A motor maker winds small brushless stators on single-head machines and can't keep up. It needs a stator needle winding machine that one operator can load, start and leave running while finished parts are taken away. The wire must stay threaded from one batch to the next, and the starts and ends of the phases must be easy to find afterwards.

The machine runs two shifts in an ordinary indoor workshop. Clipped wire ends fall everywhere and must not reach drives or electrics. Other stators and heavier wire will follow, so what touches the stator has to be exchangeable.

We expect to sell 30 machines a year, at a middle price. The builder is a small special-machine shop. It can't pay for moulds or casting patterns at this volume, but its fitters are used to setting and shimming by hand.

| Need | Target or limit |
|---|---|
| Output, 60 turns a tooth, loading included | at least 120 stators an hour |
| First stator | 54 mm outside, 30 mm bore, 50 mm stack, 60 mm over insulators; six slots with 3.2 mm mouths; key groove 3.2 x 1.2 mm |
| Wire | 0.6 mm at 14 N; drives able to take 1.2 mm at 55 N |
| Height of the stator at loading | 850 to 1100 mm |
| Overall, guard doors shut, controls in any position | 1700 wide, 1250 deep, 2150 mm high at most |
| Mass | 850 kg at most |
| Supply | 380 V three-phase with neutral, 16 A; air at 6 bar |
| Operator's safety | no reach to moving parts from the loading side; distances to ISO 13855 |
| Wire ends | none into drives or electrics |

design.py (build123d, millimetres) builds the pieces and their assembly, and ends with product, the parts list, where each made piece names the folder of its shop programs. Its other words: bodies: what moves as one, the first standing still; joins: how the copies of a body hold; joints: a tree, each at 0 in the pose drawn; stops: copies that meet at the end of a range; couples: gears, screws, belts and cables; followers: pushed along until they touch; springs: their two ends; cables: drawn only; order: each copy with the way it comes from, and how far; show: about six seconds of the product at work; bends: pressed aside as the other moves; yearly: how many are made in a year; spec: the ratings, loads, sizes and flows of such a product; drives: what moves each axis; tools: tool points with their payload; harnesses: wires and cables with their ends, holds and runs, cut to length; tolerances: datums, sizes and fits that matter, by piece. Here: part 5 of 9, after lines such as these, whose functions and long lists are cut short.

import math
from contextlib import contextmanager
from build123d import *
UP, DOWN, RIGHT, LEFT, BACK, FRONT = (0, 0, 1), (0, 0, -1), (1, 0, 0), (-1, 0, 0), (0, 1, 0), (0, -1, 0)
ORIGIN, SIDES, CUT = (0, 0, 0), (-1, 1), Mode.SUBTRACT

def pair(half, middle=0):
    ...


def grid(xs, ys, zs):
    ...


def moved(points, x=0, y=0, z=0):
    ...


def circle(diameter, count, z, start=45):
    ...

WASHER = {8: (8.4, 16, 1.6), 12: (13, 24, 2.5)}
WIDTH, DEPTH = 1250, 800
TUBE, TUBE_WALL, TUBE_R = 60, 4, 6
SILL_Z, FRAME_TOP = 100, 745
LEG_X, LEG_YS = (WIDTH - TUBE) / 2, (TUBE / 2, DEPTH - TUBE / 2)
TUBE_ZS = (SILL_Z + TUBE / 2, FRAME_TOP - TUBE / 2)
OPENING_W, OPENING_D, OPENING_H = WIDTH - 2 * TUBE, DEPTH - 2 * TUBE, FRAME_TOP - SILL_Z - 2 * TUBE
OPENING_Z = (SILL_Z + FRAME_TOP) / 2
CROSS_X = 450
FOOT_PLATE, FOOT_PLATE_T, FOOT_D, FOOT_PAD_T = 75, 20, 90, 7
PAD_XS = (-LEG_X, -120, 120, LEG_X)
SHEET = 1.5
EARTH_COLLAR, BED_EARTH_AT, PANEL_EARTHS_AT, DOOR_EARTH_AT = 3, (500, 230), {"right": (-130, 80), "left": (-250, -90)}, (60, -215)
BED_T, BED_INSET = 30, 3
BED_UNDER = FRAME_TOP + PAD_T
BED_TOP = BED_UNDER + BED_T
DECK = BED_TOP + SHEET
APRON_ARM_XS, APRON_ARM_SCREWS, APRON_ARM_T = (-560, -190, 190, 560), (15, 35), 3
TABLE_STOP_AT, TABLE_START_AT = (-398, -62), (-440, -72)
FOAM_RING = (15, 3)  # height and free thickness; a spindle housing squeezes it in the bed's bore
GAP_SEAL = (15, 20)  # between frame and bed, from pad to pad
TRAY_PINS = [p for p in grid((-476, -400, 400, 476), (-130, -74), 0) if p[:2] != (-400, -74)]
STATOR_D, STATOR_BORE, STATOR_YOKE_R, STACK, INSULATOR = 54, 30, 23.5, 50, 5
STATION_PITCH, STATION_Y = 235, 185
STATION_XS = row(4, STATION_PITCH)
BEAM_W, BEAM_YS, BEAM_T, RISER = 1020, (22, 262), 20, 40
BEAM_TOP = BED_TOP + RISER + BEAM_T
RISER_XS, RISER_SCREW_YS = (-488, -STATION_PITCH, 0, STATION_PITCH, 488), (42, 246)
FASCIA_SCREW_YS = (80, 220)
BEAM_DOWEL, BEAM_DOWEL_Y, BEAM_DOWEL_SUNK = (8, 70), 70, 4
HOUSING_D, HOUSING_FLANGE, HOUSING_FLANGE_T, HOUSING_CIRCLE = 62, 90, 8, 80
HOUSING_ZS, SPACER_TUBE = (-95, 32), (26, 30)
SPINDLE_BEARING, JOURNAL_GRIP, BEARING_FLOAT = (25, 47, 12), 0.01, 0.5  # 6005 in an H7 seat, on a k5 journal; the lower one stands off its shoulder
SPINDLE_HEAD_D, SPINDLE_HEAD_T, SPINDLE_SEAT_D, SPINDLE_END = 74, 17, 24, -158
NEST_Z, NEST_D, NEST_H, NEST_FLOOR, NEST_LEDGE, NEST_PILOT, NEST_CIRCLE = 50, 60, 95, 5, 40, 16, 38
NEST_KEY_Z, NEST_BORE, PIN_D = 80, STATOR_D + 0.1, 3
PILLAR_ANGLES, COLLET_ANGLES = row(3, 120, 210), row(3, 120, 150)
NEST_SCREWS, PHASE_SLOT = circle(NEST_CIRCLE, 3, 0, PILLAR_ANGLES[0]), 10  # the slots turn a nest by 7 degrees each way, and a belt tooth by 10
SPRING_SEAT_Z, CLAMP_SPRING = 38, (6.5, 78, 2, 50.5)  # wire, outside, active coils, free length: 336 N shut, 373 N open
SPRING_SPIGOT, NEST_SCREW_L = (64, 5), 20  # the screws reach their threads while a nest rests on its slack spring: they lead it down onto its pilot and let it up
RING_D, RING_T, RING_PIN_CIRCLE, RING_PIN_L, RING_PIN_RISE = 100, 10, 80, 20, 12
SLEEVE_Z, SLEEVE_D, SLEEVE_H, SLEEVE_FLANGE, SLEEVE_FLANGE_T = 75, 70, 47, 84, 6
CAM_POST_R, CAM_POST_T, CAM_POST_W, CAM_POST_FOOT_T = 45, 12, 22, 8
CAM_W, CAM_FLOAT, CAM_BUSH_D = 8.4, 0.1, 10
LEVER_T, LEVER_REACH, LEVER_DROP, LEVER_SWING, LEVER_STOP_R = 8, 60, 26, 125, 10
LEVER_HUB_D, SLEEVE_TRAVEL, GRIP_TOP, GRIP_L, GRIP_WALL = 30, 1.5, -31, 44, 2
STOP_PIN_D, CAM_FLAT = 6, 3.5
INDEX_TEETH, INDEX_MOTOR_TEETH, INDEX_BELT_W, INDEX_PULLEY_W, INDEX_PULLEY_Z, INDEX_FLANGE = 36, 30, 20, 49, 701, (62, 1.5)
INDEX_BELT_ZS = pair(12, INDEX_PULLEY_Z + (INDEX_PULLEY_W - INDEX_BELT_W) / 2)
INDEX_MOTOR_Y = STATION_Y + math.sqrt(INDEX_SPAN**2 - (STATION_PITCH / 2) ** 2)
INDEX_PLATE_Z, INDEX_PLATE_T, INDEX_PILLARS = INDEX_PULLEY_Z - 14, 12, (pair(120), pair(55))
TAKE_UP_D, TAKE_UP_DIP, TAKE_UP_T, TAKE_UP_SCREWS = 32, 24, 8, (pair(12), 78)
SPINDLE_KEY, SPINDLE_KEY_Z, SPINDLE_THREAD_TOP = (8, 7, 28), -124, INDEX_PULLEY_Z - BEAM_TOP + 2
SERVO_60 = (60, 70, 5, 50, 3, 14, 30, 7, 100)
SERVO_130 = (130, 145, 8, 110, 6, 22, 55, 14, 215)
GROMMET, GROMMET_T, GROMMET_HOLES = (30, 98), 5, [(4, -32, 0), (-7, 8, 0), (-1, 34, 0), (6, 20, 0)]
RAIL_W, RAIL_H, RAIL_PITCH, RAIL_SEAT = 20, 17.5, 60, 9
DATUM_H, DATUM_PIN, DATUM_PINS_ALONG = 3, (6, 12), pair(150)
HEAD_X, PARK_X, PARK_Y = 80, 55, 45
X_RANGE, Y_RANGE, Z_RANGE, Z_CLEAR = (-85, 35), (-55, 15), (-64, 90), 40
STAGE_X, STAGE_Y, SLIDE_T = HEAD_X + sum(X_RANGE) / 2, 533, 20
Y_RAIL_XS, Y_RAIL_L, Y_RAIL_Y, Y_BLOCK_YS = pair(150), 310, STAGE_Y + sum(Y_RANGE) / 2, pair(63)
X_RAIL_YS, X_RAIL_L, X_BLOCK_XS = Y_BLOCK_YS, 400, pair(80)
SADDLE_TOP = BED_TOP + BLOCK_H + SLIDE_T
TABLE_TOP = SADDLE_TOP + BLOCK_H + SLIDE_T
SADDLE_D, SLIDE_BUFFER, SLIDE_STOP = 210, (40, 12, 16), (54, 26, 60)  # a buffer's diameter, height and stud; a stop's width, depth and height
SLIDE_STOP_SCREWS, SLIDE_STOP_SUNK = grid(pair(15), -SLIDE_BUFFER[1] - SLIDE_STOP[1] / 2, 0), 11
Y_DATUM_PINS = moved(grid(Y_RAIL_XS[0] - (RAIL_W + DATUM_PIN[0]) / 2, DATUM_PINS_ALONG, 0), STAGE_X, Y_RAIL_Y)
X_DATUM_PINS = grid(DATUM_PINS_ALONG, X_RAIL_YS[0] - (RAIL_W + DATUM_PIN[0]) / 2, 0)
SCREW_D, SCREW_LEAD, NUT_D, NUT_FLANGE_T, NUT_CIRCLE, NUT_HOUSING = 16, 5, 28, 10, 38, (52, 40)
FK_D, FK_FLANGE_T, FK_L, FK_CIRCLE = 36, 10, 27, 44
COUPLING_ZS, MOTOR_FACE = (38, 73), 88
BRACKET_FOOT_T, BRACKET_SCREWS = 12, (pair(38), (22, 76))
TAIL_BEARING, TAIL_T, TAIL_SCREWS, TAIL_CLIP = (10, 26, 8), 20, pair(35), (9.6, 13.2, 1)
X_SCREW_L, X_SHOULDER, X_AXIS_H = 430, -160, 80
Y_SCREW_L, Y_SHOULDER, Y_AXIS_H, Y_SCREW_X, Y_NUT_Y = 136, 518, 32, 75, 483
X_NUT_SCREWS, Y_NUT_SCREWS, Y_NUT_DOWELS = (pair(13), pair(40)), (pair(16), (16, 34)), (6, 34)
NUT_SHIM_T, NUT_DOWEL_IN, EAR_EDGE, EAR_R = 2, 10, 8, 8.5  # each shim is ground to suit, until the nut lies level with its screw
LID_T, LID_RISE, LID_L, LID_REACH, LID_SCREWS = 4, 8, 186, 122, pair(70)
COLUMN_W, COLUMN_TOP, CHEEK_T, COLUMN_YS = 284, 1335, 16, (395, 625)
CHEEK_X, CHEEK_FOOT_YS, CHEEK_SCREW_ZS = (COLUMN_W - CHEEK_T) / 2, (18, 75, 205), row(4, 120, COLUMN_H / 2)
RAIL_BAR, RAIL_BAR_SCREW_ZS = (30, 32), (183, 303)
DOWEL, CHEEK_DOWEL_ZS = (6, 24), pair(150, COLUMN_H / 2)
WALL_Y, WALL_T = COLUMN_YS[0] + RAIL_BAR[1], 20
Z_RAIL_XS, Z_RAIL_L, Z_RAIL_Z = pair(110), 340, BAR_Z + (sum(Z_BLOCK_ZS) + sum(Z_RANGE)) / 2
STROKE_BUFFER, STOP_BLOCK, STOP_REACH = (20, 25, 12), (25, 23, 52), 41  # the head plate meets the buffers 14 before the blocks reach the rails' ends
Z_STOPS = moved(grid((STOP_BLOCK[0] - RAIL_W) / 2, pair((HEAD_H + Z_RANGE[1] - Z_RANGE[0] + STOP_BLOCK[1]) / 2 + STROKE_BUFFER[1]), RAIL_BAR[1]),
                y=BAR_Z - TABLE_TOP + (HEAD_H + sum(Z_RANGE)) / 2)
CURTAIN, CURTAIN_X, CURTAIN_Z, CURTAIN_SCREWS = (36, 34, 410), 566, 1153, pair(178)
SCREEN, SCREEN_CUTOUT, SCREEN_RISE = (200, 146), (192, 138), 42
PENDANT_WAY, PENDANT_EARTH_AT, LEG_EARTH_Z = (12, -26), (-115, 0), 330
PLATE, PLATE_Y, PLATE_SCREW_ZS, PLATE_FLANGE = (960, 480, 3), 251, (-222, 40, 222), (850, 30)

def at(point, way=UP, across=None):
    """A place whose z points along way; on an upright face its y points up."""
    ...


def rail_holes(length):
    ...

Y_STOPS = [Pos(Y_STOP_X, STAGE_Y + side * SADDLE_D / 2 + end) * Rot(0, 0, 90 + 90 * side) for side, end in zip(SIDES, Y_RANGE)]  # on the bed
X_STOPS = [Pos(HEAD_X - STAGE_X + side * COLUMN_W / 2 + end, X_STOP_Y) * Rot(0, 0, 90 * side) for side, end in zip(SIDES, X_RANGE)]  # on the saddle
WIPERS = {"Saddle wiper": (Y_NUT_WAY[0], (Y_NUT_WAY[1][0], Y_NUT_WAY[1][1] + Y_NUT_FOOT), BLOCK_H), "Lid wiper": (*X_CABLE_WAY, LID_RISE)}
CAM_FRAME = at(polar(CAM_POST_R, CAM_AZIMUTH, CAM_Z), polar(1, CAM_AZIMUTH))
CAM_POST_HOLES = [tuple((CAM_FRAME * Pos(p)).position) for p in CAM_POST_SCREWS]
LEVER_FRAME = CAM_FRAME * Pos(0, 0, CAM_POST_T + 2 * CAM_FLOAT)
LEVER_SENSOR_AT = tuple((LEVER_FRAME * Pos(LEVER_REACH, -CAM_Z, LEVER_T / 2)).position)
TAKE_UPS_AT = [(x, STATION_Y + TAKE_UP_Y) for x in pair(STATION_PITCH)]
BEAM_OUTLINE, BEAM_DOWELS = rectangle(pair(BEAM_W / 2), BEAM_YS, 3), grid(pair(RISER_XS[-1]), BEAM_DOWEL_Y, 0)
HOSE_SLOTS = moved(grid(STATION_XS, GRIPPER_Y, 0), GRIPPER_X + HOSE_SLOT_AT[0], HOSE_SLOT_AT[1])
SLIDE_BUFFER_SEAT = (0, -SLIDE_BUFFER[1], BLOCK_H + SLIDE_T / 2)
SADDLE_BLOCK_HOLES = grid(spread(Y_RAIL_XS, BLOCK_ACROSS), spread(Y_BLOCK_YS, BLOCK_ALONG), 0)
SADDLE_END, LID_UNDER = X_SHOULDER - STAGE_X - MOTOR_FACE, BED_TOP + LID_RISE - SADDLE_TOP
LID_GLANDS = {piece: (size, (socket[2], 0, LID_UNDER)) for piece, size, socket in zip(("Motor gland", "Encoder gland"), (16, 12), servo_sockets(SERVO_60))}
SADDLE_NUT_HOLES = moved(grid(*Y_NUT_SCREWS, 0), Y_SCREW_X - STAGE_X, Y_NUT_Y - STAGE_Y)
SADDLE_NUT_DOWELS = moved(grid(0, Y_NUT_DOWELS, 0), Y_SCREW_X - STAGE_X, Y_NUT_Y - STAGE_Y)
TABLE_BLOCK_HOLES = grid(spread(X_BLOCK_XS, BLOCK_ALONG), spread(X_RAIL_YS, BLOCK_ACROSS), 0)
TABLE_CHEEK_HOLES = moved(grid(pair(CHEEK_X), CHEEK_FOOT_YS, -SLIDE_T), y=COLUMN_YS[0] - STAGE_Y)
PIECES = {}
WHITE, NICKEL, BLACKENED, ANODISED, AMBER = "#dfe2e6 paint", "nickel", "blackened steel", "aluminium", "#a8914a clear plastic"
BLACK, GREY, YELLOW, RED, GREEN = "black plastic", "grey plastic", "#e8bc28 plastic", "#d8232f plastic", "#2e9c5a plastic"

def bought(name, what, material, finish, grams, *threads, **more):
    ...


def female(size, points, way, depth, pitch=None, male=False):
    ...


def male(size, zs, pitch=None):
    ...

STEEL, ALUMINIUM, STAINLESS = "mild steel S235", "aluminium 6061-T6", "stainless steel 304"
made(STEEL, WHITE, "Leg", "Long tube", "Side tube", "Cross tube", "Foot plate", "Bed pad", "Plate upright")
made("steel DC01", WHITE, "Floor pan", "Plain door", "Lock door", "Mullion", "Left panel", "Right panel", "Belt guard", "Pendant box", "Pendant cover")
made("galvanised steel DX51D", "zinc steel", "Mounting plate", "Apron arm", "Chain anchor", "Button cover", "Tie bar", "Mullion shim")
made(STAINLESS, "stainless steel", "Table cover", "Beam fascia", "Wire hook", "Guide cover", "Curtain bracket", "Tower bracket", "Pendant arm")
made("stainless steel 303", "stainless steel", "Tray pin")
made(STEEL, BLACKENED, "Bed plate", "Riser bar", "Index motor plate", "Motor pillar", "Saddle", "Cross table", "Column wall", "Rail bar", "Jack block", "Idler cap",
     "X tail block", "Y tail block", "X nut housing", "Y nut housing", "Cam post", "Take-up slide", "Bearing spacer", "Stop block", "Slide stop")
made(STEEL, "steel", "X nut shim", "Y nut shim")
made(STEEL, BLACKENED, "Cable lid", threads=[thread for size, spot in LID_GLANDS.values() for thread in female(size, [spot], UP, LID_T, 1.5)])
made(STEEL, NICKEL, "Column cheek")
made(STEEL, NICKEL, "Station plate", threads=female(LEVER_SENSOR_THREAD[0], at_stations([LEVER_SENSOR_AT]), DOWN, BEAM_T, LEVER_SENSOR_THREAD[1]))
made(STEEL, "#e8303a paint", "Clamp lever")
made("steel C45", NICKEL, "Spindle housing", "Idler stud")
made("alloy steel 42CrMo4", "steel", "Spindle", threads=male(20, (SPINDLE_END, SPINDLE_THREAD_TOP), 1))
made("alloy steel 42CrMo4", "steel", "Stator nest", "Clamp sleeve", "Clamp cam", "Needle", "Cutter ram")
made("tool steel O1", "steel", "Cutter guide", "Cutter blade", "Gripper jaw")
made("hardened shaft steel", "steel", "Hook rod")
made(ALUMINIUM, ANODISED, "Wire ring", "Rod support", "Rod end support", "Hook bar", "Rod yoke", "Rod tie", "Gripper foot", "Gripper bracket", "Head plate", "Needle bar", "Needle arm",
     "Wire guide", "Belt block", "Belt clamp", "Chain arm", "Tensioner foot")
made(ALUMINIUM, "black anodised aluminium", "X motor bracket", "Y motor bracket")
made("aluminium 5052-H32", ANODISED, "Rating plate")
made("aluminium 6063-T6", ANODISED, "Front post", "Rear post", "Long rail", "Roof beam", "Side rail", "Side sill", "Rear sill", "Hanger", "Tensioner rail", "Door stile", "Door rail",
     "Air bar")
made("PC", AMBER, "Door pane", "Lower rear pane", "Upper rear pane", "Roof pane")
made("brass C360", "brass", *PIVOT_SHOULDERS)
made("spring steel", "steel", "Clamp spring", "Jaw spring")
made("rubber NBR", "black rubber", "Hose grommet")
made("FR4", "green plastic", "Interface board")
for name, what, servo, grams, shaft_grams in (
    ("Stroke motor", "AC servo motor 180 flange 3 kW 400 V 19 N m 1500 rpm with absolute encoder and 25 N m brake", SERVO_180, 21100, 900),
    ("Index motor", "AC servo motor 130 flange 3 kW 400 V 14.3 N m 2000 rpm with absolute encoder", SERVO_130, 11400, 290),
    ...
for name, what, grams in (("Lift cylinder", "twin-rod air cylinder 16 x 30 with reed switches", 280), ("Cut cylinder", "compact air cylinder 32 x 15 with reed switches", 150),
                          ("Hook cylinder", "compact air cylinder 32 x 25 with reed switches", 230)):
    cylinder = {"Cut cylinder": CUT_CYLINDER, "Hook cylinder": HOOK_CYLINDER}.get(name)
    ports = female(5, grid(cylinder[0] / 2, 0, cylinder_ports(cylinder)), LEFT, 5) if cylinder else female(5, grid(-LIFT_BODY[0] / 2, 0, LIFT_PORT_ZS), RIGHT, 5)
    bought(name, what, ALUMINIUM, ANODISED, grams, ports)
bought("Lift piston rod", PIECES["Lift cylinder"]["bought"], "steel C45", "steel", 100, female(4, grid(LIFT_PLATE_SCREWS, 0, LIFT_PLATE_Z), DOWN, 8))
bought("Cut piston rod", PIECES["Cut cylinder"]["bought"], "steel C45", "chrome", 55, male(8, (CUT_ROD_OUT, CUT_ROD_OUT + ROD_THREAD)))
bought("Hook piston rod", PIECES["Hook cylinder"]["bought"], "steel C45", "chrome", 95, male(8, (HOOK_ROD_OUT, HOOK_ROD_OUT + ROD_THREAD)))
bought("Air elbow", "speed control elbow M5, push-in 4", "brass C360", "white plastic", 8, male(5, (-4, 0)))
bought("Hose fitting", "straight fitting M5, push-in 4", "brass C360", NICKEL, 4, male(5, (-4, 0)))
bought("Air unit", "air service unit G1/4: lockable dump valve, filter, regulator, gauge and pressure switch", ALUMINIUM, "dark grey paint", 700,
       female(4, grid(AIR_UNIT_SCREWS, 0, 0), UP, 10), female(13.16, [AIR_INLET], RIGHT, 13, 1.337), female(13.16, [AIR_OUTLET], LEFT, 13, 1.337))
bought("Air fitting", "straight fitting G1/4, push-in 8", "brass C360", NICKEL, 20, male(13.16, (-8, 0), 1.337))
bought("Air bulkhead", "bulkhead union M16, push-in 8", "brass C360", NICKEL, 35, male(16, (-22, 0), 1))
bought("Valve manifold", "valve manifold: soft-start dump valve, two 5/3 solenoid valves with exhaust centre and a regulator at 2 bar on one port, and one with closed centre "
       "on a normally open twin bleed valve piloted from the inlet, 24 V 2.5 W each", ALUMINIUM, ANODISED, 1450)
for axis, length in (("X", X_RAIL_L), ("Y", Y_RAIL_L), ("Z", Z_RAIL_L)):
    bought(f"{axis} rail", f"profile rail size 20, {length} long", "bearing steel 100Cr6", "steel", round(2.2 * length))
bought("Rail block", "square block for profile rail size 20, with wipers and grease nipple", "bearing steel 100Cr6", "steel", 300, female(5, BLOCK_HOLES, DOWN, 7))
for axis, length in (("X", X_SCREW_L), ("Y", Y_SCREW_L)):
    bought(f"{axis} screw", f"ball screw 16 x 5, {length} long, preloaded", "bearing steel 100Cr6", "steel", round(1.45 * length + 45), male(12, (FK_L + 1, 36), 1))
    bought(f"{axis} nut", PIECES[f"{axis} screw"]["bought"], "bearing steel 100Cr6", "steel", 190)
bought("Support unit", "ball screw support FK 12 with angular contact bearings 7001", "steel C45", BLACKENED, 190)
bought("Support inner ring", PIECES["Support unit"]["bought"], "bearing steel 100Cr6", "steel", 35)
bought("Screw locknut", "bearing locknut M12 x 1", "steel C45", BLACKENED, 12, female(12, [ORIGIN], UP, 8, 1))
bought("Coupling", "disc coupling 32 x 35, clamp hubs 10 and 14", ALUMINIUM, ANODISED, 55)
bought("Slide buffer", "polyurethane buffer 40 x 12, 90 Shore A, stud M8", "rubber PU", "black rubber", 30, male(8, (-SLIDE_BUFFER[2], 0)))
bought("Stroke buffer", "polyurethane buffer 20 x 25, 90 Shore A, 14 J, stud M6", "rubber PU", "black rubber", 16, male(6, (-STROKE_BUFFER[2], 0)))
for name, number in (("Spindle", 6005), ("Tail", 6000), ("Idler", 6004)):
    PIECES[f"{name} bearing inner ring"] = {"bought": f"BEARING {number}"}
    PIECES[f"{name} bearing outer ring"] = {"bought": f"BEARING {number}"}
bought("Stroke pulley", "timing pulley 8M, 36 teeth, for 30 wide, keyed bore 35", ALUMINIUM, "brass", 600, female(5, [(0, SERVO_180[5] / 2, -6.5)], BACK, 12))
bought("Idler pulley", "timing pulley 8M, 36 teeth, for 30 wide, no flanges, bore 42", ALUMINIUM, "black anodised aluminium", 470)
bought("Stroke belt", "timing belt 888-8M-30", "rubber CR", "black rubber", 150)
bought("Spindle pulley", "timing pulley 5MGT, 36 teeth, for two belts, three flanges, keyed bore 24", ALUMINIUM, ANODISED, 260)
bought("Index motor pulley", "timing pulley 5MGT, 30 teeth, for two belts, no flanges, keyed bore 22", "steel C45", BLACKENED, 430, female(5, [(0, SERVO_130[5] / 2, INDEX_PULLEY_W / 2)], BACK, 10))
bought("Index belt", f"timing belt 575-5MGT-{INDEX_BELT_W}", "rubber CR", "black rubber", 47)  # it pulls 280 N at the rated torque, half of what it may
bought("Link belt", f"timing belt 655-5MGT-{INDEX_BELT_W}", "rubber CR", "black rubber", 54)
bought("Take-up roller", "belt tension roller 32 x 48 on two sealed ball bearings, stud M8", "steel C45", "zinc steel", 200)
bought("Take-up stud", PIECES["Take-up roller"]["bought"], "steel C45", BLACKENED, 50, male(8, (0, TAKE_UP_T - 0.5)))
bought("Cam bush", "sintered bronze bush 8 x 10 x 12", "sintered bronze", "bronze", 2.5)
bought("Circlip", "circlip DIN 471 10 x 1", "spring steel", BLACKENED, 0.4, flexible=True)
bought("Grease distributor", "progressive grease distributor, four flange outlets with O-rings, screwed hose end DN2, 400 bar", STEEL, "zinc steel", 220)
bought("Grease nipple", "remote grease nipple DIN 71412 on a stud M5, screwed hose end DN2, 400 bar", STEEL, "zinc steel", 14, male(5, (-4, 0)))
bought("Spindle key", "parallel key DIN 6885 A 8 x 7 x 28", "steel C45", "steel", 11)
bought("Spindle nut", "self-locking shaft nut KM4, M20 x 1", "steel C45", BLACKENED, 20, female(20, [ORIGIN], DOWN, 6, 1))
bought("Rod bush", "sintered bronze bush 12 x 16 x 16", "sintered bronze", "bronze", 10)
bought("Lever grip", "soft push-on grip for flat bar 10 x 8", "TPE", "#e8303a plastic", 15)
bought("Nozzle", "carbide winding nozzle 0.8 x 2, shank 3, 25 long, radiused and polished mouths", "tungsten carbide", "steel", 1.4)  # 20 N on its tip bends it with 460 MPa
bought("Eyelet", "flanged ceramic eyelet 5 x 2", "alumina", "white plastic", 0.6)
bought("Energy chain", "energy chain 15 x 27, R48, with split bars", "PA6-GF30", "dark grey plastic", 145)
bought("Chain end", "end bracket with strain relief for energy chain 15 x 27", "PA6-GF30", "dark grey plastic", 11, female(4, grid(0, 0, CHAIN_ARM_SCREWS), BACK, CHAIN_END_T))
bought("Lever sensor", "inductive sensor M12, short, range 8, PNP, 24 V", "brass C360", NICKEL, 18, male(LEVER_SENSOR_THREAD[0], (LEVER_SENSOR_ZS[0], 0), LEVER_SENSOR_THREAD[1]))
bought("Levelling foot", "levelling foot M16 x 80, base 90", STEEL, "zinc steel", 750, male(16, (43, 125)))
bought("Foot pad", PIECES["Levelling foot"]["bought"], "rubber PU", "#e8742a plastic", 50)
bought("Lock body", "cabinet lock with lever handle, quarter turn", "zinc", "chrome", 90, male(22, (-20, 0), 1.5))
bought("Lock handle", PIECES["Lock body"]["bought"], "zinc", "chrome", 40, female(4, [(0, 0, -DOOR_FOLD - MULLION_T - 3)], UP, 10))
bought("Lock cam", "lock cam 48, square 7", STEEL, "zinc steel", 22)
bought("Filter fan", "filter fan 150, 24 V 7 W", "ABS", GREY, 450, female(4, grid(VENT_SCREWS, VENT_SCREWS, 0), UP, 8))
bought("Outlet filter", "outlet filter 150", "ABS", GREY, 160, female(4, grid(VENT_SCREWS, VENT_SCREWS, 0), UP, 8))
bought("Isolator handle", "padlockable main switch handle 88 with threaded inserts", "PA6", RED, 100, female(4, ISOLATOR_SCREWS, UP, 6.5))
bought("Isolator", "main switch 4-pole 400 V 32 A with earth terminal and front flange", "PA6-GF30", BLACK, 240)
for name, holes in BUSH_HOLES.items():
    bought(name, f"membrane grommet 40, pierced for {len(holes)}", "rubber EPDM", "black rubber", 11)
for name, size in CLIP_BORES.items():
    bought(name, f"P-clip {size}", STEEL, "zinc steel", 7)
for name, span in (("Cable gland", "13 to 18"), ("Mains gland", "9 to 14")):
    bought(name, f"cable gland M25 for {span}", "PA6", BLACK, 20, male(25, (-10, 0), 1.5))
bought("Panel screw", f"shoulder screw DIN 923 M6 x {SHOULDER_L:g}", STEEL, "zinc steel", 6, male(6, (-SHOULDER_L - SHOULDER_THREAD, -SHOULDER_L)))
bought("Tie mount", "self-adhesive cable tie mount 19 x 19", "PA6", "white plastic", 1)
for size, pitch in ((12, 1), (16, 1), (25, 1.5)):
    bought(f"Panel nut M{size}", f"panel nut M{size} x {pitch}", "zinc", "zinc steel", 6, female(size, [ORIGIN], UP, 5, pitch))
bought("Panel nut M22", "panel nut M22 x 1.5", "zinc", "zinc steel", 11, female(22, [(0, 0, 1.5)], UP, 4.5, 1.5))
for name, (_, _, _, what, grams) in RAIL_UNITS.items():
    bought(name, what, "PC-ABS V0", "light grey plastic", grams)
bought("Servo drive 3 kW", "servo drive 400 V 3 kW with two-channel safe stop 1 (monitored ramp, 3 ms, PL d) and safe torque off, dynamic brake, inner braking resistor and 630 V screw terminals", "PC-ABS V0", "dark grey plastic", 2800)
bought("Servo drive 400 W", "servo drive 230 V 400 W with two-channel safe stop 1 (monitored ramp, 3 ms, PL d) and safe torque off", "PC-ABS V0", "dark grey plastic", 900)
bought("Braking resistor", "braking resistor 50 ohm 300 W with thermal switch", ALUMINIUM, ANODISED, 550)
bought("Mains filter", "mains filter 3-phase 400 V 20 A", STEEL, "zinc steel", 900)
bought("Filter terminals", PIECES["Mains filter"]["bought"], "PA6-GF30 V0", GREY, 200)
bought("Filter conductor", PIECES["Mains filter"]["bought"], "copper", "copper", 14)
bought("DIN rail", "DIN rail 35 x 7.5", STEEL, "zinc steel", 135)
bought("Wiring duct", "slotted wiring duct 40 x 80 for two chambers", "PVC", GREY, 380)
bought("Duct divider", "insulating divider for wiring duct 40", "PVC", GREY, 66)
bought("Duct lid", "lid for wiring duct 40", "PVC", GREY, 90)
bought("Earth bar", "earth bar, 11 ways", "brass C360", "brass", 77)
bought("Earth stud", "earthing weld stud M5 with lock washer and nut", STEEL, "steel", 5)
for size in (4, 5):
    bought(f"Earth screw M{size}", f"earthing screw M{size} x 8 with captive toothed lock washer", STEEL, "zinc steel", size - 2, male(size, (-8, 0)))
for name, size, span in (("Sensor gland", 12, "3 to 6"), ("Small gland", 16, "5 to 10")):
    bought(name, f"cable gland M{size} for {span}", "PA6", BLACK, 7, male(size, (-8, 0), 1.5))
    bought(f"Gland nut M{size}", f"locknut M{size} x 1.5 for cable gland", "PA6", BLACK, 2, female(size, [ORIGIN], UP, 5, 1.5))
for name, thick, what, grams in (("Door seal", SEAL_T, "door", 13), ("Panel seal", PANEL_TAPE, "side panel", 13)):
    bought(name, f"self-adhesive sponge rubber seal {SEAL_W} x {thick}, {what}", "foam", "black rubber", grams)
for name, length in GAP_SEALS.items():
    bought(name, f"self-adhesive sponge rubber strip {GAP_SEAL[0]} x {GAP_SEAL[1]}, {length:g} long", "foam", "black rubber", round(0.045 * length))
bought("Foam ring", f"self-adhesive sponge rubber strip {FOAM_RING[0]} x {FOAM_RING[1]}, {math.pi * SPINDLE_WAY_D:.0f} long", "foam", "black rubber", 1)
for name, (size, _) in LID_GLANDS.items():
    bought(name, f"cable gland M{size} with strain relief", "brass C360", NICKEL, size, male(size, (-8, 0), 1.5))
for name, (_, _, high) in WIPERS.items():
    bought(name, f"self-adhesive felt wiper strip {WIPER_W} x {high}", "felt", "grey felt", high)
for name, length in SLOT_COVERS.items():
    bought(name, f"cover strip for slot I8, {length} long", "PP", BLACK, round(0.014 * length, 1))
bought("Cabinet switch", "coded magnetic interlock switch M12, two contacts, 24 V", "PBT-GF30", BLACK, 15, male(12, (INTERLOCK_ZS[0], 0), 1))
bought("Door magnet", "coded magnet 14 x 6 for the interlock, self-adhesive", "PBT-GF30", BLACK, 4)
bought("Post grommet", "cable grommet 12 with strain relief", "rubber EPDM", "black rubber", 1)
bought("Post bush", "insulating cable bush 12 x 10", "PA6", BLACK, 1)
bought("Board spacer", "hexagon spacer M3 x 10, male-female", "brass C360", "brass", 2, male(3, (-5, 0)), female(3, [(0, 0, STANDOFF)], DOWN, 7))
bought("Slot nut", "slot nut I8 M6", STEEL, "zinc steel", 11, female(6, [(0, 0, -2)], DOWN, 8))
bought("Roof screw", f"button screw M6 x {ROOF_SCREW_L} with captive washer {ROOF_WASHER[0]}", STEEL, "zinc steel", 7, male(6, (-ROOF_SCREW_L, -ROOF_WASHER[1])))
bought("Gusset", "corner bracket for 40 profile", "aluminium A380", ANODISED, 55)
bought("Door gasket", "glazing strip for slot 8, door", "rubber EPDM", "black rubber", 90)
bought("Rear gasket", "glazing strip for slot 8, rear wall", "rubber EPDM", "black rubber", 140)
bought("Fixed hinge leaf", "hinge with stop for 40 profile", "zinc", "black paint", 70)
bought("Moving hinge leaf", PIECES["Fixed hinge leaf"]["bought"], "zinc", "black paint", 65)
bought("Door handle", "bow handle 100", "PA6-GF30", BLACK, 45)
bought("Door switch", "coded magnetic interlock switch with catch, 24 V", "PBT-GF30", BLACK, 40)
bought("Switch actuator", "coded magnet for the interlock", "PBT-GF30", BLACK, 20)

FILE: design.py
for name in ("Curtain sender", "Curtain receiver"):
    bought(name, f"safety light curtain {name.split()[1]}, 400 high, resolution 14, 10 ms, 24 V 3 W", ALUMINIUM, "#e8bc28 paint", 550, female(4, grid(0, CURTAIN_SCREWS, 0), UP, 8))
    bought(f"{name} cap", PIECES[name]["bought"], "ABS", BLACK, 8)
bought("Tube light", "LED batten 24 V 12 W", "PC", "white plastic", 320)
for name, finish in (("base", "light grey plastic"), ("green", "#20d060 plastic"), ("amber", "#e07a14 plastic"), ("red", "#c81418 plastic")):
    bought(f"Tower lamp {name}", "LED tower lamp 50, three tiers, 24 V 4 W", "PC", finish, 70)
for name, finish, grams in (("housing", "#ecead0 plastic", 800), ("dial", "dark grey plastic", 20), ("window", BLACK, 1), ("arm", "steel", 15)):
    bought(f"Tensioner {name}", "magnetic wire tensioner 2 to 20 N with sprung arm and wire-break switch", ALUMINIUM, finish, grams)
bought("Touch panel", "touch panel 7 inch, 24 V 8 W", "ABS", "#c9c6cc plastic", 520, female(4, grid(pair(SCREEN_CUTOUT[0] / 2 - 10), 0, -30), UP, 8))
bought("Touch screen", PIECES["Touch panel"]["bought"], "glass", "#eef2fa plastic", 35)
bought("Weld nut", "weld nut DIN 929 M8", STEEL, WHITE, 6, female(8, [ORIGIN], UP, 6.5))
bought("Panel clamp", "fixing clamp for the touch panel", STEEL, "zinc steel", 28)
for name, what, finish in (("Green button", "push button 22, green", GREEN), ("Red button", "push button 22, red", RED), ("Yellow button", "push button 22, yellow", YELLOW),
                           ("Selector switch", "selector switch 22", BLACK), ("Emergency stop", "emergency stop button 22, two break contacts", RED)):
    bought(name, f"{what}, 24 V", "PA6", finish, 35, male(22, (-14, 0), 1.5))
bought("Jog button", "push button 16, black, 24 V", "PA6", BLACK, 12, male(16, (-14, 0), 1))
bought("Legend plate", "legend plate for 22 device", "ABS", "light grey plastic", 1)
bought("Stop collar", "yellow disc 54 for 22 device", "ABS", "#f0e020 plastic", 2)
bought("Stator", "BLDC stator 54 x 50, six teeth", "electrical steel M400-50A", "steel", 400, prop=True)
bought("Stator winding", PIECES["Stator"]["bought"], "copper", "copper", 15, prop=True)


# ---------------------------------------------------------------- Places, in the order of assembly

PLACES, BODIES, JOINS, ORDER = {}, {"frame": []}, [], []
JOINTS, STOPS, COUPLES, FOLLOWERS, SPRINGS, DRIVES, HARNESSES = [], [], [], [], [], [], []
BENCHES, WORLD = [ORDER], Location()
SILLS, EARTHS, TIE_MOUNTS, DOOR_SWITCHES, PENDANT_BUTTONS, BENDS = {}, {}, {}, {}, [], []
STANDARDS = {"Cap screw": "ISO4762", "Button screw": "ISO7380", "Countersunk screw": "ISO10642", "Set screw": "ISO4026"}


def point(frame, local=ORIGIN):
    return [round(v, 4) for v in (frame * Pos(local)).position]


def towards(frame, way=UP):
    return [round(v, 6) for v in (frame * Pos(way)).position - frame.position]


def place(piece, where, body="frame"):
    """Adds copies of a piece to a body, and gives their names."""
    known = PLACES.setdefault(piece, [])
    where = where if isinstance(where, list) else [where]
    names = [f"{piece}-{len(known) + k + 1}" for k in range(len(where))]
    known += where
    BODIES.setdefault(body, []).extend(names)
    return names


def step(names, way=None, travel=60, then=None, **how):
    """Fits copies from a way; then is the move that comes before, seen from their place outward."""
    if way and BENCHES[-1]:
        how |= {"path": [[travel * v for v in way], then]} if then else {"from": way, "travel": travel}
    BENCHES[-1].append({"put": names, **how})
    return names


def put(piece, where, way=None, body="frame", **how):
    """Places copies and fits them one by one, from the side that their z points to unless a way is given."""
    where = where if isinstance(where, list) else [where]
    names = place(piece, where, body)
    for name, spot in zip(names, where):
        step([name], None if {"path", "in_place"} & set(how) else way or towards(spot), **how)
    return names


def put_all(piece, where, body="frame", way=UP, **how):
    """Fits in one step all copies whose own way points alike."""
    names, sides = place(piece, where, body), {}
    for name, spot in zip(names, where):
        sides.setdefault(tuple(towards(spot, way)), []).append(name)
    for side, some in sides.items():
        step(some, side, **how)
    return names


def spots(frame, points, way=UP, across=None):
    return [f * at(p, way, across) for f in (frame if isinstance(frame, list) else [frame]) for p in points]


def screws(size, length, where, body="frame", kind="Cap screw", out=1, then=None):
    """out is how far above its seat a screw's tip starts. Set screws, piston rods and all screws on moving bodies go in with thread lock."""
    PIECES[f"{kind} M{size}x{length}"] = {"bought": f"{STANDARDS[kind]} M{size}x{length}"}
    return put_all(f"{kind} M{size}x{length}", where, body, travel=length + out, then=then)


def button_screws(size, length, where, body="frame", **how):  # their grip is short: they go in with a thread lock that spares plastics
    return screws(size, length, where, body, "Button screw", **how)


def set_screws(size, length, where, body="frame", **how):
    return screws(size, length, where, body, "Set screw", **how)


def standard(name, what):
    PIECES[name] = {"bought": what}
    return name


def washers(size, where, body="frame"):
    """Gives the seats of the screws that go through them."""
    put_all(standard(f"Washer M{size}", f"ISO7089 M{size}"), where, body, travel=10)
    return spots(where, [(0, 0, WASHER[size][2])])


def dowels(pin, tops, into, body="frame", how="press"):
    """Pins, placed by their outer ends, that are fast in one copy."""
    size, length = pin
    name = standard(f"Dowel {size}x{length}", f"ISO2338 {size}x{length}")
    pins = put_all(name, spots(tops, [(0, 0, -length)]), body, travel=length + 5)
    join(how, pins, [into])
    return pins


def join(how, firsts, seconds):
    JOINS.extend([a, b, how] for a in firsts for b in seconds)


@contextmanager
def group(name, way=None, **how):
    """What is built aside, and then fitted as one."""
    BENCHES.append([])
    yield
    steps = BENCHES.pop()
    first = not BENCHES[-1]
    BENCHES[-1].append({"group": name, "steps": steps})
    step([f"@{name}"], None if first else way, **how)


def joint(name, kind, on, moves, frame, axis=UP, span=None, **more):
    JOINTS.append({"name": name, "type": kind, "on": on, "moves": moves, "at": point(frame), "axis": towards(frame, axis), **({"range": span} if span else {}), **more})


def stop(name, value, first, second):
    STOPS.append({"joint": name, "at": value, "between": [first, second]})


def drive(name, by, rated, peak, speed, brake=False):
    DRIVES.append({"joint": name, "by": by, "rated": rated, "peak": peak, "speed": speed, "brake": brake})


def bearing(name, where, inner_body, outer_body, way):
    inner, outer = place(f"{name} bearing inner ring", where, inner_body), place(f"{name} bearing outer ring", where, outer_body)
    step(inner + outer, way)
    return inner, outer


def servo_motor(name, servo, frame, fixed, turning, screw_length, then=None):
    unit = step(place(f"{name} case", frame, fixed) + place(f"{name} shaft", frame, turning), towards(frame, DOWN), servo[6] + 1, then)
    screws(servo[2], screw_length, spots(frame, circle(servo[1], 4, -servo[7]), DOWN), fixed, out=servo[8] - servo[7] + 1, then=then)
    return unit


def panel_device(piece, frame, thickness, plate=None, size=22, body="frame"):
    if plate:
        put(plate, frame, body=body)
    device = put(piece, frame * Pos(0, 0, 1 if plate else 0), body=body)
    put(f"Panel nut M{size}", frame * at((0, 0, -thickness), DOWN), body=body)
    return device


def small_gland(piece, size, frame, thickness, body="frame"):
    put(piece, frame, body=body)
    put(f"Gland nut M{size}", frame * at((0, 0, -thickness), DOWN), body=body)


def earth_stud(name, spot, on, body="frame"):
    EARTHS[name], = put("Earth stud", spot, body=body, travel=20)
    join("weld", [EARTHS[name]], on)  # stud weld


HALF_TURNS = [Rot(0, 0, 0), Rot(0, 0, 180)]
CABINET_FACES = {"front": at((0, 0, OPENING_Z), FRONT), "right": at((WIDTH / 2, DEPTH / 2, OPENING_Z), RIGHT),
                 "rear": at((0, DEPTH, OPENING_Z), BACK), "left": at((-WIDTH / 2, DEPTH / 2, OPENING_Z), LEFT)}
BED, BEAM = Pos(0, 0, BED_TOP), Pos(0, 0, BEAM_TOP)
PLATE_FRAME = at((0, PLATE_Y, OPENING_Z), FRONT)
STATIONS = [Pos(x, STATION_Y, BEAM_TOP) for x in STATION_XS]

def fit_base_frame():
    corners = [Pos(x, y, SILL_Z) * Rot(0, 0, 90 * k) for k, (x, y) in enumerate([(-LEG_X, LEG_YS[0]), (LEG_X, LEG_YS[0]), (LEG_X, LEG_YS[1]), (-LEG_X, LEG_YS[1])])]
    legs, tubes = put("Leg", corners[0]), []
    for k, face in enumerate(CABINET_FACES.values()):
        tubes.append(put("Side tube" if k % 2 else "Long tube", [face * turn * at((0, -(OPENING_H + TUBE) / 2, -TUBE / 2), BACK, RIGHT) for turn in HALF_TURNS], towards(face)))
        if k < 3:
            legs += put("Leg", corners[k + 1])
        join("weld", tubes[k], [legs[k], legs[(k + 1) % 4]])  # MAG, as all seams of the frame
    for x in pair(CROSS_X):
        cross = put("Cross tube", [Pos(x, DEPTH / 2, z) for z in TUBE_ZS])
        for level in (0, 1):
            join("weld", [cross[level]], [tubes[0][level], tubes[2][level]])
        join("weld", put("Plate upright", at((x, PLATE_Y + PLATE[2], OPENING_Z), FRONT)), cross)
    earth_stud("frame", PLATE_FRAME * at((CROSS_X, 0, -PLATE[2] - 8), DOWN), ["Plate upright-2"])
    for name, side, leg in zip(("left panel leg", "pendant leg"), SIDES, (legs[3], legs[1])):
        earth_stud(name, at((side * LEG_X, (DEPTH - side * OPENING_D) / 2, LEG_EARTH_Z), (0, side, 0)), [leg])
    for leg, (end, side, door) in zip(legs, [(end, *door) for end in ("front", "rear") for door in ((-1, "plain"), (1, "lock"))]):
        earth_stud(f"{end} {door} door leg", CABINET_FACES[end] * at((side * OPENING_W / 2, DOOR_EARTH_AT[1], -42), (-side, 0, 0)), [leg])
    for leg, corner in zip(legs, corners):
        join("weld", put("Foot plate", corner, DOWN) + put("Bed pad", corner * Pos(0, 0, FRAME_TOP - SILL_Z)), [leg])
    for y, tube in zip(LEG_YS, (tubes[0][1], tubes[2][1])):
        join("weld", put("Bed pad", [Pos(x, y, FRAME_TOP) for x in PAD_XS[1:3]]), [tube])
    join("weld", put("Floor pan", Pos(0, DEPTH / 2, SILL_Z), DOWN), [both[0] for both in tubes])
    for k, corner in enumerate(corners, 1):
        floor = corner * Pos(0, 0, -SILL_Z)
        with group(f"foot {k}", DOWN):
            step(place("Levelling foot", floor) + place("Foot pad", floor))
            put(standard("Foot nut", "ISO4032 M16"), corner * at((0, 0, -FOOT_PLATE_T), DOWN), UP)
    between_pads = [(name, sum(PAD_XS[k:k + 2]) / 2) for k, name in enumerate(("Outer gap seal", "Middle gap seal", "Outer gap seal"))]
    for k, face in enumerate(CABINET_FACES.values()):
        for name, x in [("Side gap seal", 0)] if k % 2 else between_pads:
            join("glue", put(name, face * at((x, FRAME_TOP - OPENING_Z, -TUBE_R - GAP_SEAL[0] / 2), BACK, RIGHT)), tubes[k][1:])
    SILLS.update(zip(CABINET_FACES, (both[:1] for both in tubes)))


def fit_table():
    put("Bed plate", BED)
    screws(10, 30, spots(BED, grid(PAD_XS, LEG_YS, -12)))
    join("glue", put_all("Foam ring", spots(BED, grid(STATION_XS, STATION_Y, -FOAM_RING[0]))), ["Bed plate-1"])
    arms = [Pos(x, BED_INSET, BED_TOP - BED_T / 2) for x in APRON_ARM_XS]
    put("Apron arm", arms, FRONT)
    button_screws(6, 12, spots(arms, grid(APRON_ARM_SCREWS, -APRON_ARM_T, 0), FRONT))
    with group("table cover", UP):
        deck = Pos(0, 0, DECK)
        put("Table cover", deck)
        put_all("Tray pin", spots(deck, TRAY_PINS))
        button_screws(4, 8, spots(deck, moved(TRAY_PINS, z=-SHEET), DOWN))
        panel_device("Emergency stop", deck * Pos(*TABLE_STOP_AT), SHEET, "Stop collar")
        panel_device("Green button", deck * Pos(*TABLE_START_AT), SHEET)
    put("Riser bar", [Pos(x, BEAM_YS[0], BED_TOP) for x in RISER_XS])
    put("Station plate", BEAM)
    screws(10, 65, spots(BEAM, grid(RISER_XS, RISER_SCREW_YS, -11)))
    dowels(BEAM_DOWEL, spots(BEAM, moved(BEAM_DOWELS, z=-BEAM_DOWEL_SUNK)), "Bed plate-1")
    join("glue", put_all("Hose grommet", spots(BEAM, moved(HOSE_SLOTS, z=-GROMMET_T))), ["Station plate-1"])
    put("Beam fascia", BEAM * Pos(0, BEAM_YS[0], 0))
    for side in SIDES:
        button_screws(4, 8, spots(BEAM, grid(side * (BEAM_W / 2 + SHEET), FASCIA_SCREW_YS, -BEAM_T / 2), (side, 0, 0)))


def fit_spindle(n, station):
    body, (low, high) = f"spindle {n}", HOUSING_ZS
    with group(body, UP, travel=160):
        housing = put("Spindle housing", station)
        rings = [bearing("Spindle", station * Pos(0, 0, low), body, "frame", DOWN)]
        put("Bearing spacer", station * Pos(0, 0, low + SPINDLE_BEARING[2]), body=body, travel=high - low)
        rings.append(bearing("Spindle", station * Pos(0, 0, high - SPINDLE_BEARING[2]), body, "frame", UP))
        spindle = put("Spindle", station, body=body, travel=190)
        for inner, outer in rings:
            join("press", inner, spindle)
            join("glue", outer, housing)  # retaining compound, which sets with the lower ring where the spacer leaves it
        join("press", put("Spindle key", station * at((SPINDLE_SEAT_D / 2 + 3 - SPINDLE_KEY[1], 0, SPINDLE_KEY_Z), RIGHT), body=body), spindle)
    screws(5, 16, spots(station, circle(HOUSING_CIRCLE, 3, HOUSING_FLANGE_T, 0)))
    joint(f"index {n}", "hinge", "frame", body, station)


def fit_fixture(n, station):
    body, sleeve_body, lever_body = f"spindle {n}", f"sleeve {n}", f"lever {n}"
    nest, cam = station * Pos(0, 0, NEST_Z), station * CAM_FRAME
    spring = put("Clamp spring", station * Pos(0, 0, SPRING_SEAT_Z), body=body)
    with group(f"fixture {n}", UP):
        pot = put("Stator nest", nest, body=body)
        join("glue", put(standard("Key pin", "ISO2338 3x4"), nest * at((0, STATOR_D / 2 - 1, NEST_KEY_Z), BACK), body=body), pot)
        sleeve = put("Clamp sleeve", station * Pos(0, 0, SLEEVE_Z), DOWN, sleeve_body)
        top = nest * Pos(0, 0, NEST_H - RING_T)
        wire_ring = put("Wire ring", top, body=body)
        join("glue", wire_ring, pot)  # retaining compound: a press fit or set screws would bend the pillars
        pins = spots(top, circle(RING_PIN_CIRCLE, 3, RING_T + RING_PIN_RISE - RING_PIN_L, PILLAR_ANGLES[0]))
        join("press", put_all(standard("Parking pin", f"ISO2338 {PIN_D}x{RING_PIN_L}"), pins, body), wire_ring)
    screws(5, NEST_SCREW_L, spots(nest, moved(NEST_SCREWS, z=NEST_FLOOR)), body)  # tightened through the slots of a bare stator, once its mouth is centred on the nozzle
    put("Lever sensor", station * Pos(LEVER_SENSOR_AT), travel=25)
    with group(f"cam post {n}", path=[towards(cam, (0, 0, 20)), [0, 0, 200]]):
        post = put("Cam post", cam)
        pin = put(standard("Lever stop pin", f"ISO2338 {STOP_PIN_D}x12"), cam * Pos(0, LEVER_STOP_R, 4))
        join("press", pin + put("Cam bush", cam), post)
        eccentric = put("Clamp cam", cam * Pos(0, 0, -CAM_FLOAT), towards(cam, DOWN), lever_body)
    screws(5, 16, spots(station, moved(CAM_POST_HOLES, z=CAM_POST_FOOT_T)))
    hub = station * LEVER_FRAME
    with group(lever_body, towards(cam), travel=15):
        lever = put("Clamp lever", hub, body=lever_body)
        join("press", put("Lever grip", hub * at((LEVER_REACH, GRIP_TOP, LEVER_T / 2), BACK, RIGHT), DOWN, lever_body), lever)
    set_screws(4, 10, spots(hub, [(0, -CAM_FLAT - 10, LEVER_T / 2)], FRONT), lever_body)
    put("Stator", nest * Pos(0, 0, NEST_LEDGE - INSULATOR), body=body)
    joint(lever_body, "hinge", "frame", lever_body, cam, span=[0, LEVER_SWING])
    joint(sleeve_body, "slide", body, sleeve_body, station * Pos(0, 0, SLEEVE_Z), span=[-SLEEVE_TRAVEL, 0])
    for value in (0, LEVER_SWING):
        stop(lever_body, value, *lever, *pin)
    stop(sleeve_body, 0, *sleeve, *pot)
    FOLLOWERS.append({"joint": sleeve_body, "between": sleeve + eccentric, "toward": 1})
    SPRINGS.append({"copy": spring[0], "from": [body, point(station, (0, 0, SPRING_SEAT_Z))], "to": [sleeve_body, point(station, (0, 0, SLEEVE_Z))]})


def fit_index_drive():
    """Each pair of pulleys is laid into its endless belts on the bench, and goes up its two spindles with them."""
    frame, (low, high) = Pos(0, INDEX_MOTOR_Y, INDEX_PLATE_Z), INDEX_BELT_ZS
    for side, numbers, driven, link_z, index_z in (("left", (1, 2), 2, low, high), ("right", (3, 4), 3, high, low)):
        pulleys = {f"spindle {n}": Pos(STATION_XS[n - 1], STATION_Y, INDEX_PULLEY_Z) for n in numbers}
        with group(f"{side} pulleys", DOWN, travel=120):
            step([place("Spindle pulley", spot, body)[0] for body, spot in pulleys.items()])
            put("Link belt", Pos(STATION_XS[numbers[0] - 1], STATION_Y, link_z), in_place="wound")
            put("Index belt", at((0, INDEX_MOTOR_Y, index_z), UP, (STATION_XS[driven - 1], STATION_Y - INDEX_MOTOR_Y, 0)), in_place="wound")
        for body, spot in pulleys.items():
            put("Spindle nut", spot, DOWN, body, travel=20)
    with group("index motor", path=[[0, 0, -100], [0, 600, 0]]):
        put("Index motor plate", frame)
        put_all("Motor pillar", spots(frame, grid(*INDEX_PILLARS, INDEX_PLATE_T)))
        unit = servo_motor("Index motor", SERVO_130, frame, "frame", "index rotor", 25)
        pulley = Pos(0, INDEX_MOTOR_Y, INDEX_PULLEY_Z)
        put("Index motor pulley", pulley, body="index rotor")
        set_screws(5, 8, spots(pulley, [(0, SERVO_130[5] / 2 + 8, INDEX_PULLEY_W / 2)], BACK), "index rotor")
    screws(8, 90, washers(8, spots(frame, grid(*INDEX_PILLARS, 0), DOWN)), out=40)
    joint("index rotor", "hinge", "frame", "index rotor", frame)
    for follows, leads, wheels, belt in (("index rotor", "index 2", ["Index motor pulley-1", "Spindle pulley-2"], "Index belt-1"),
                                         ("index 3", "index rotor", ["Spindle pulley-3", "Index motor pulley-1"], "Index belt-2"),
                                         ("index 1", "index 2", ["Spindle pulley-1", "Spindle pulley-2"], "Link belt-1"),
                                         ("index 4", "index 3", ["Spindle pulley-4", "Spindle pulley-3"], "Link belt-2")):
        COUPLES.append({"follows": follows, "drive": leads, "between": wheels, "belt": belt})
    for n, (spot, spindle) in enumerate(zip(TAKE_UPS_AT, (2, 3)), 1):
        body, slide = f"take-up {n}", Pos(*spot, BED_UNDER - TAKE_UP_T)
        with group(body, BACK, travel=150, then=(0, 0, -100)):
            put("Take-up slide", slide)
            _, roller = step(place("Take-up stud", slide) + place("Take-up roller", slide, body), DOWN)
        screws(6, 20, spots(slide, grid(*TAKE_UP_SCREWS, 0), DOWN), out=100)
        joint(body, "hinge", "frame", body, slide)
        COUPLES.append({"follows": body, "drive": f"index {spindle}", "between": [roller, f"Spindle pulley-{spindle}"], "belt": f"Link belt-{n}", "crossed": True})
    drive("index 2", unit, 16, 48, 10000)


def fit_guides(axis, length, rails, blocks_along, fixed, moving):
    put(f"{axis} rail", rails, body=fixed)
    screws(5, 20, spots(rails, grid(rail_holes(length), 0, RAIL_SEAT)), fixed)
    step(place("Rail block", [rail * Pos(x, 0, 0) * turn for rail in rails for x, turn in zip(blocks_along, HALF_TURNS)], moving), towards(rails[0], RIGHT), length)


def fit_slide_stops(axis, travel, slide, feet, fixed):
    for value, foot in zip(travel, feet):
        with group(f"slide stop {len(PLACES.get('Slide stop', [])) + 1}", UP):
            put("Slide stop", foot, body=fixed)
            buffer = put("Slide buffer", foot * at(SLIDE_BUFFER_SEAT, BACK), body=fixed)
        stop(axis, value, slide, *buffer)
    screws(10, 65, spots(feet, moved(SLIDE_STOP_SCREWS, z=SLIDE_STOP[2] - SLIDE_STOP_SUNK)), fixed)


def fit_stroke_stops():
    for value, spot, inward in zip(Z_RANGE, Z_STOPS, (1, -1)):
        feet = spots(spots(WALL, grid(Z_RAIL_XS, 0, 0)), [spot])
        for foot in feet:
            with group(f"stroke stop {len(PLACES.get('Stop block', [])) + 1}", FRONT):
                put("Stop block", foot, body="column")
                buffer = put("Stroke buffer", foot * at((0, inward * STOP_BLOCK[1] / 2, STOP_REACH), (0, inward, 0)), body="column")
        screws(10, 65, spots(feet, [(0, 0, -RAIL_BAR[1] - WALL_T)], DOWN), "column")
        stop("z axis", value, "Head plate-1", *buffer)


def fit_ball_screw(axis, frame, length, height, nut_z, fixed, moving, then=None):
    turning, nut = f"{axis.lower()} screw", frame * Pos(0, 0, nut_z)
    with group(turning, towards(frame), travel=length + nut_z + 14, then=then):
        screw = place(f"{axis} screw", frame, turning)
        both = step(screw + place(f"{axis} nut", nut, moving))
        tail = frame * Pos(0, 0, -length - TAIL_BEARING[2])
        join("press", bearing("Tail", tail, turning, fixed, towards(frame, DOWN))[0], screw)
        join("snap", put("Circlip", tail * Pos(0, 0, -TAIL_CLIP[2]), towards(frame, DOWN), turning), screw)
        step(place("Support unit", frame, fixed) + place("Support inner ring", frame, turning), towards(frame))
        put("Screw locknut", frame * Pos(0, 0, FK_L + 1), body=turning)
        put(f"{axis} motor bracket", frame, body=fixed)
        screws(4, 12, spots(frame, circle(FK_CIRCLE, 4, 4), DOWN), fixed, out=5)
        coupling = put("Coupling", frame * Pos(0, 0, COUPLING_ZS[0]), body=turning)
    screws(6, 20, spots(frame, grid(BRACKET_SCREWS[0], BRACKET_FOOT_T - height, BRACKET_SCREWS[1]), BACK), fixed, out=100)
    screws(5, 16, spots(nut, circle(NUT_CIRCLE, 4, NUT_FLANGE_T)), moving, then=then)
    unit = servo_motor("Laying motor", SERVO_60, frame * at((0, 0, MOTOR_FACE), DOWN, RIGHT if axis == "X" else LEFT), fixed, turning, 16, then)
    join("clamp", coupling, screw + unit[1:])
    along = RIGHT if axis == "X" else BACK
    # The controller, and no catch, lets a slide traverse only once the needles are out of the stators; the short laying feed is free
    joint(f"{axis.lower()} axis", "slide", fixed, moving, Pos(nut.position), along, X_RANGE if axis == "X" else Y_RANGE, after={"z axis": Z_CLEAR})
    joint(turning, "hinge", fixed, turning, Pos(frame.position), along)
    COUPLES.append({"follows": turning, "drive": f"{axis.lower()} axis", "ratio": -360 / SCREW_LEAD, "between": both, "unit": True})
    drive(f"{axis.lower()} axis", unit, 1400, 4200, 250)


WALL = at((HEAD_X, WALL_Y, TABLE_TOP), FRONT)


def fit_tail_block(axis, frame, length, height, fixed):
    tail = frame * Pos(0, 0, -length)
    put(f"{axis} tail block", tail, towards(frame, BACK), fixed, travel=80)
    screws(6, 20, spots(tail, grid(TAIL_SCREWS, BRACKET_FOOT_T - height, -TAIL_T / 2), BACK), fixed, out=100)


def fit_cross_slide():
    """Each slide is run to both ends with the screws of bracket, tail block and nut housing eased; they are tightened there, and the housing is pinned."""
    y_frame = at((Y_SCREW_X, Y_SHOULDER, BED_UNDER - Y_AXIS_H), BACK, RIGHT)
    x_frame = at((X_SHOULDER, STAGE_Y, SADDLE_TOP + X_AXIS_H), LEFT)
    y_nut, x_nut = Y_NUT_Y - Y_SHOULDER, X_SHOULDER - HEAD_X + NUT_HOUSING[1] / 2
    saddle, table, pin_out = Pos(STAGE_X, STAGE_Y, SADDLE_TOP), Pos(HEAD_X, STAGE_Y, TABLE_TOP), DOWEL[1] - NUT_DOWEL_IN
    fit_tail_block("Y", y_frame, Y_SCREW_L, Y_AXIS_H, "frame")
    dowels(DATUM_PIN, spots(BED, moved(Y_DATUM_PINS, z=DATUM_H)), "Bed plate-1")
    y_rails = spots(BED * Pos(STAGE_X, Y_RAIL_Y), grid(Y_RAIL_XS, 0, 0), UP, BACK)
    fit_guides("Y", Y_RAIL_L, y_rails, [STAGE_Y - Y_RAIL_Y + y for y in Y_BLOCK_YS], "frame", "saddle")
    fit_slide_stops("y axis", Y_RANGE, "Saddle-1", [BED * spot for spot in Y_STOPS], "frame")
    for name in WIPERS:
        join("glue", put(name, BED), ["Bed plate-1"])
    with group("saddle", UP, travel=150):
        put("Saddle", saddle, body="saddle")
        put("Y nut shim", Pos(Y_SCREW_X, Y_NUT_Y, SADDLE_TOP - SLIDE_T - NUT_SHIM_T), DOWN, "saddle")
        put("Y nut housing", y_frame * Pos(0, 0, y_nut), DOWN, "saddle")
        screws(6, 25, spots(saddle, moved(SADDLE_NUT_HOLES, z=-9)), "saddle")
        lid = saddle * Pos(SADDLE_END, 0, 0)
        put("Cable lid", lid, LEFT, "saddle")
        button_screws(6, 12, spots(lid, grid(-LID_T, LID_SCREWS, -SLIDE_T / 2), LEFT), "saddle")
        for piece, (_, spot) in LID_GLANDS.items():
            put(piece, lid * at(spot, DOWN, BACK), body="saddle")
    screws(5, 20, spots(saddle, moved(SADDLE_BLOCK_HOLES, z=-6)), "saddle")
    fit_ball_screw("Y", y_frame, Y_SCREW_L, Y_AXIS_H, y_nut, "frame", "saddle", then=(0, 0, -120))
    dowels(DOWEL, spots(saddle, moved(SADDLE_NUT_DOWELS, z=pin_out - NUT_SHIM_T - SLIDE_T)), "Y nut housing-1", "saddle")
    dowels(DATUM_PIN, spots(saddle, moved(X_DATUM_PINS, z=DATUM_H)), "Saddle-1", "saddle")
    fit_guides("X", X_RAIL_L, spots(saddle, grid(0, X_RAIL_YS, 0)), [HEAD_X - STAGE_X + x for x in X_BLOCK_XS], "saddle", "column")
    fit_tail_block("X", x_frame, X_SCREW_L, X_AXIS_H, "saddle")
    fit_slide_stops("x axis", X_RANGE, "Cross table-1", [saddle * spot for spot in X_STOPS], "saddle")
    with group("column", UP):
        put("Cross table", table, body="column")
        put("X nut shim", table, body="column")
        put("X nut housing", x_frame * Pos(0, 0, x_nut), UP, "column")
        screws(6, 25, spots(table, grid(*X_NUT_SCREWS, NUT_SHIM_T + BRACKET_FOOT_T)), "column")
        put("Column cheek", [Pos(x, COLUMN_YS[0], TABLE_TOP) for x in pair(CHEEK_X, HEAD_X)], body="column")
        screws(6, 20, spots(table, moved(TABLE_CHEEK_HOLES, z=10), DOWN), "column")
        put("Column wall", WALL, UP, "column")
        for side in SIDES:
            screws(8, 25, spots(WALL, grid(side * COLUMN_W / 2, CHEEK_SCREW_ZS, -WALL_T / 2), (side, 0, 0)), "column")
            dowels(DOWEL, spots(WALL, grid(side * (COLUMN_W / 2 - CHEEK_T + DOWEL[1] / 2), CHEEK_DOWEL_ZS, -WALL_T / 2), (side, 0, 0)), "Column wall-1", "column")
        put("Rail bar", spots(WALL, grid(Z_RAIL_XS, 0, 0)), body="column")
        screws(6, 30, spots(WALL, grid(Z_RAIL_XS, RAIL_BAR_SCREW_ZS, -WALL_T), DOWN), "column")
    screws(5, 20, spots(table, moved(TABLE_BLOCK_HOLES, z=-6)), "column")
    fit_ball_screw("X", x_frame, X_SCREW_L, X_AXIS_H, x_nut, "saddle", "column")
    dowels(DOWEL, spots(table, grid(0, X_NUT_SCREWS[1], pin_out)), "Cross table-1", "column")
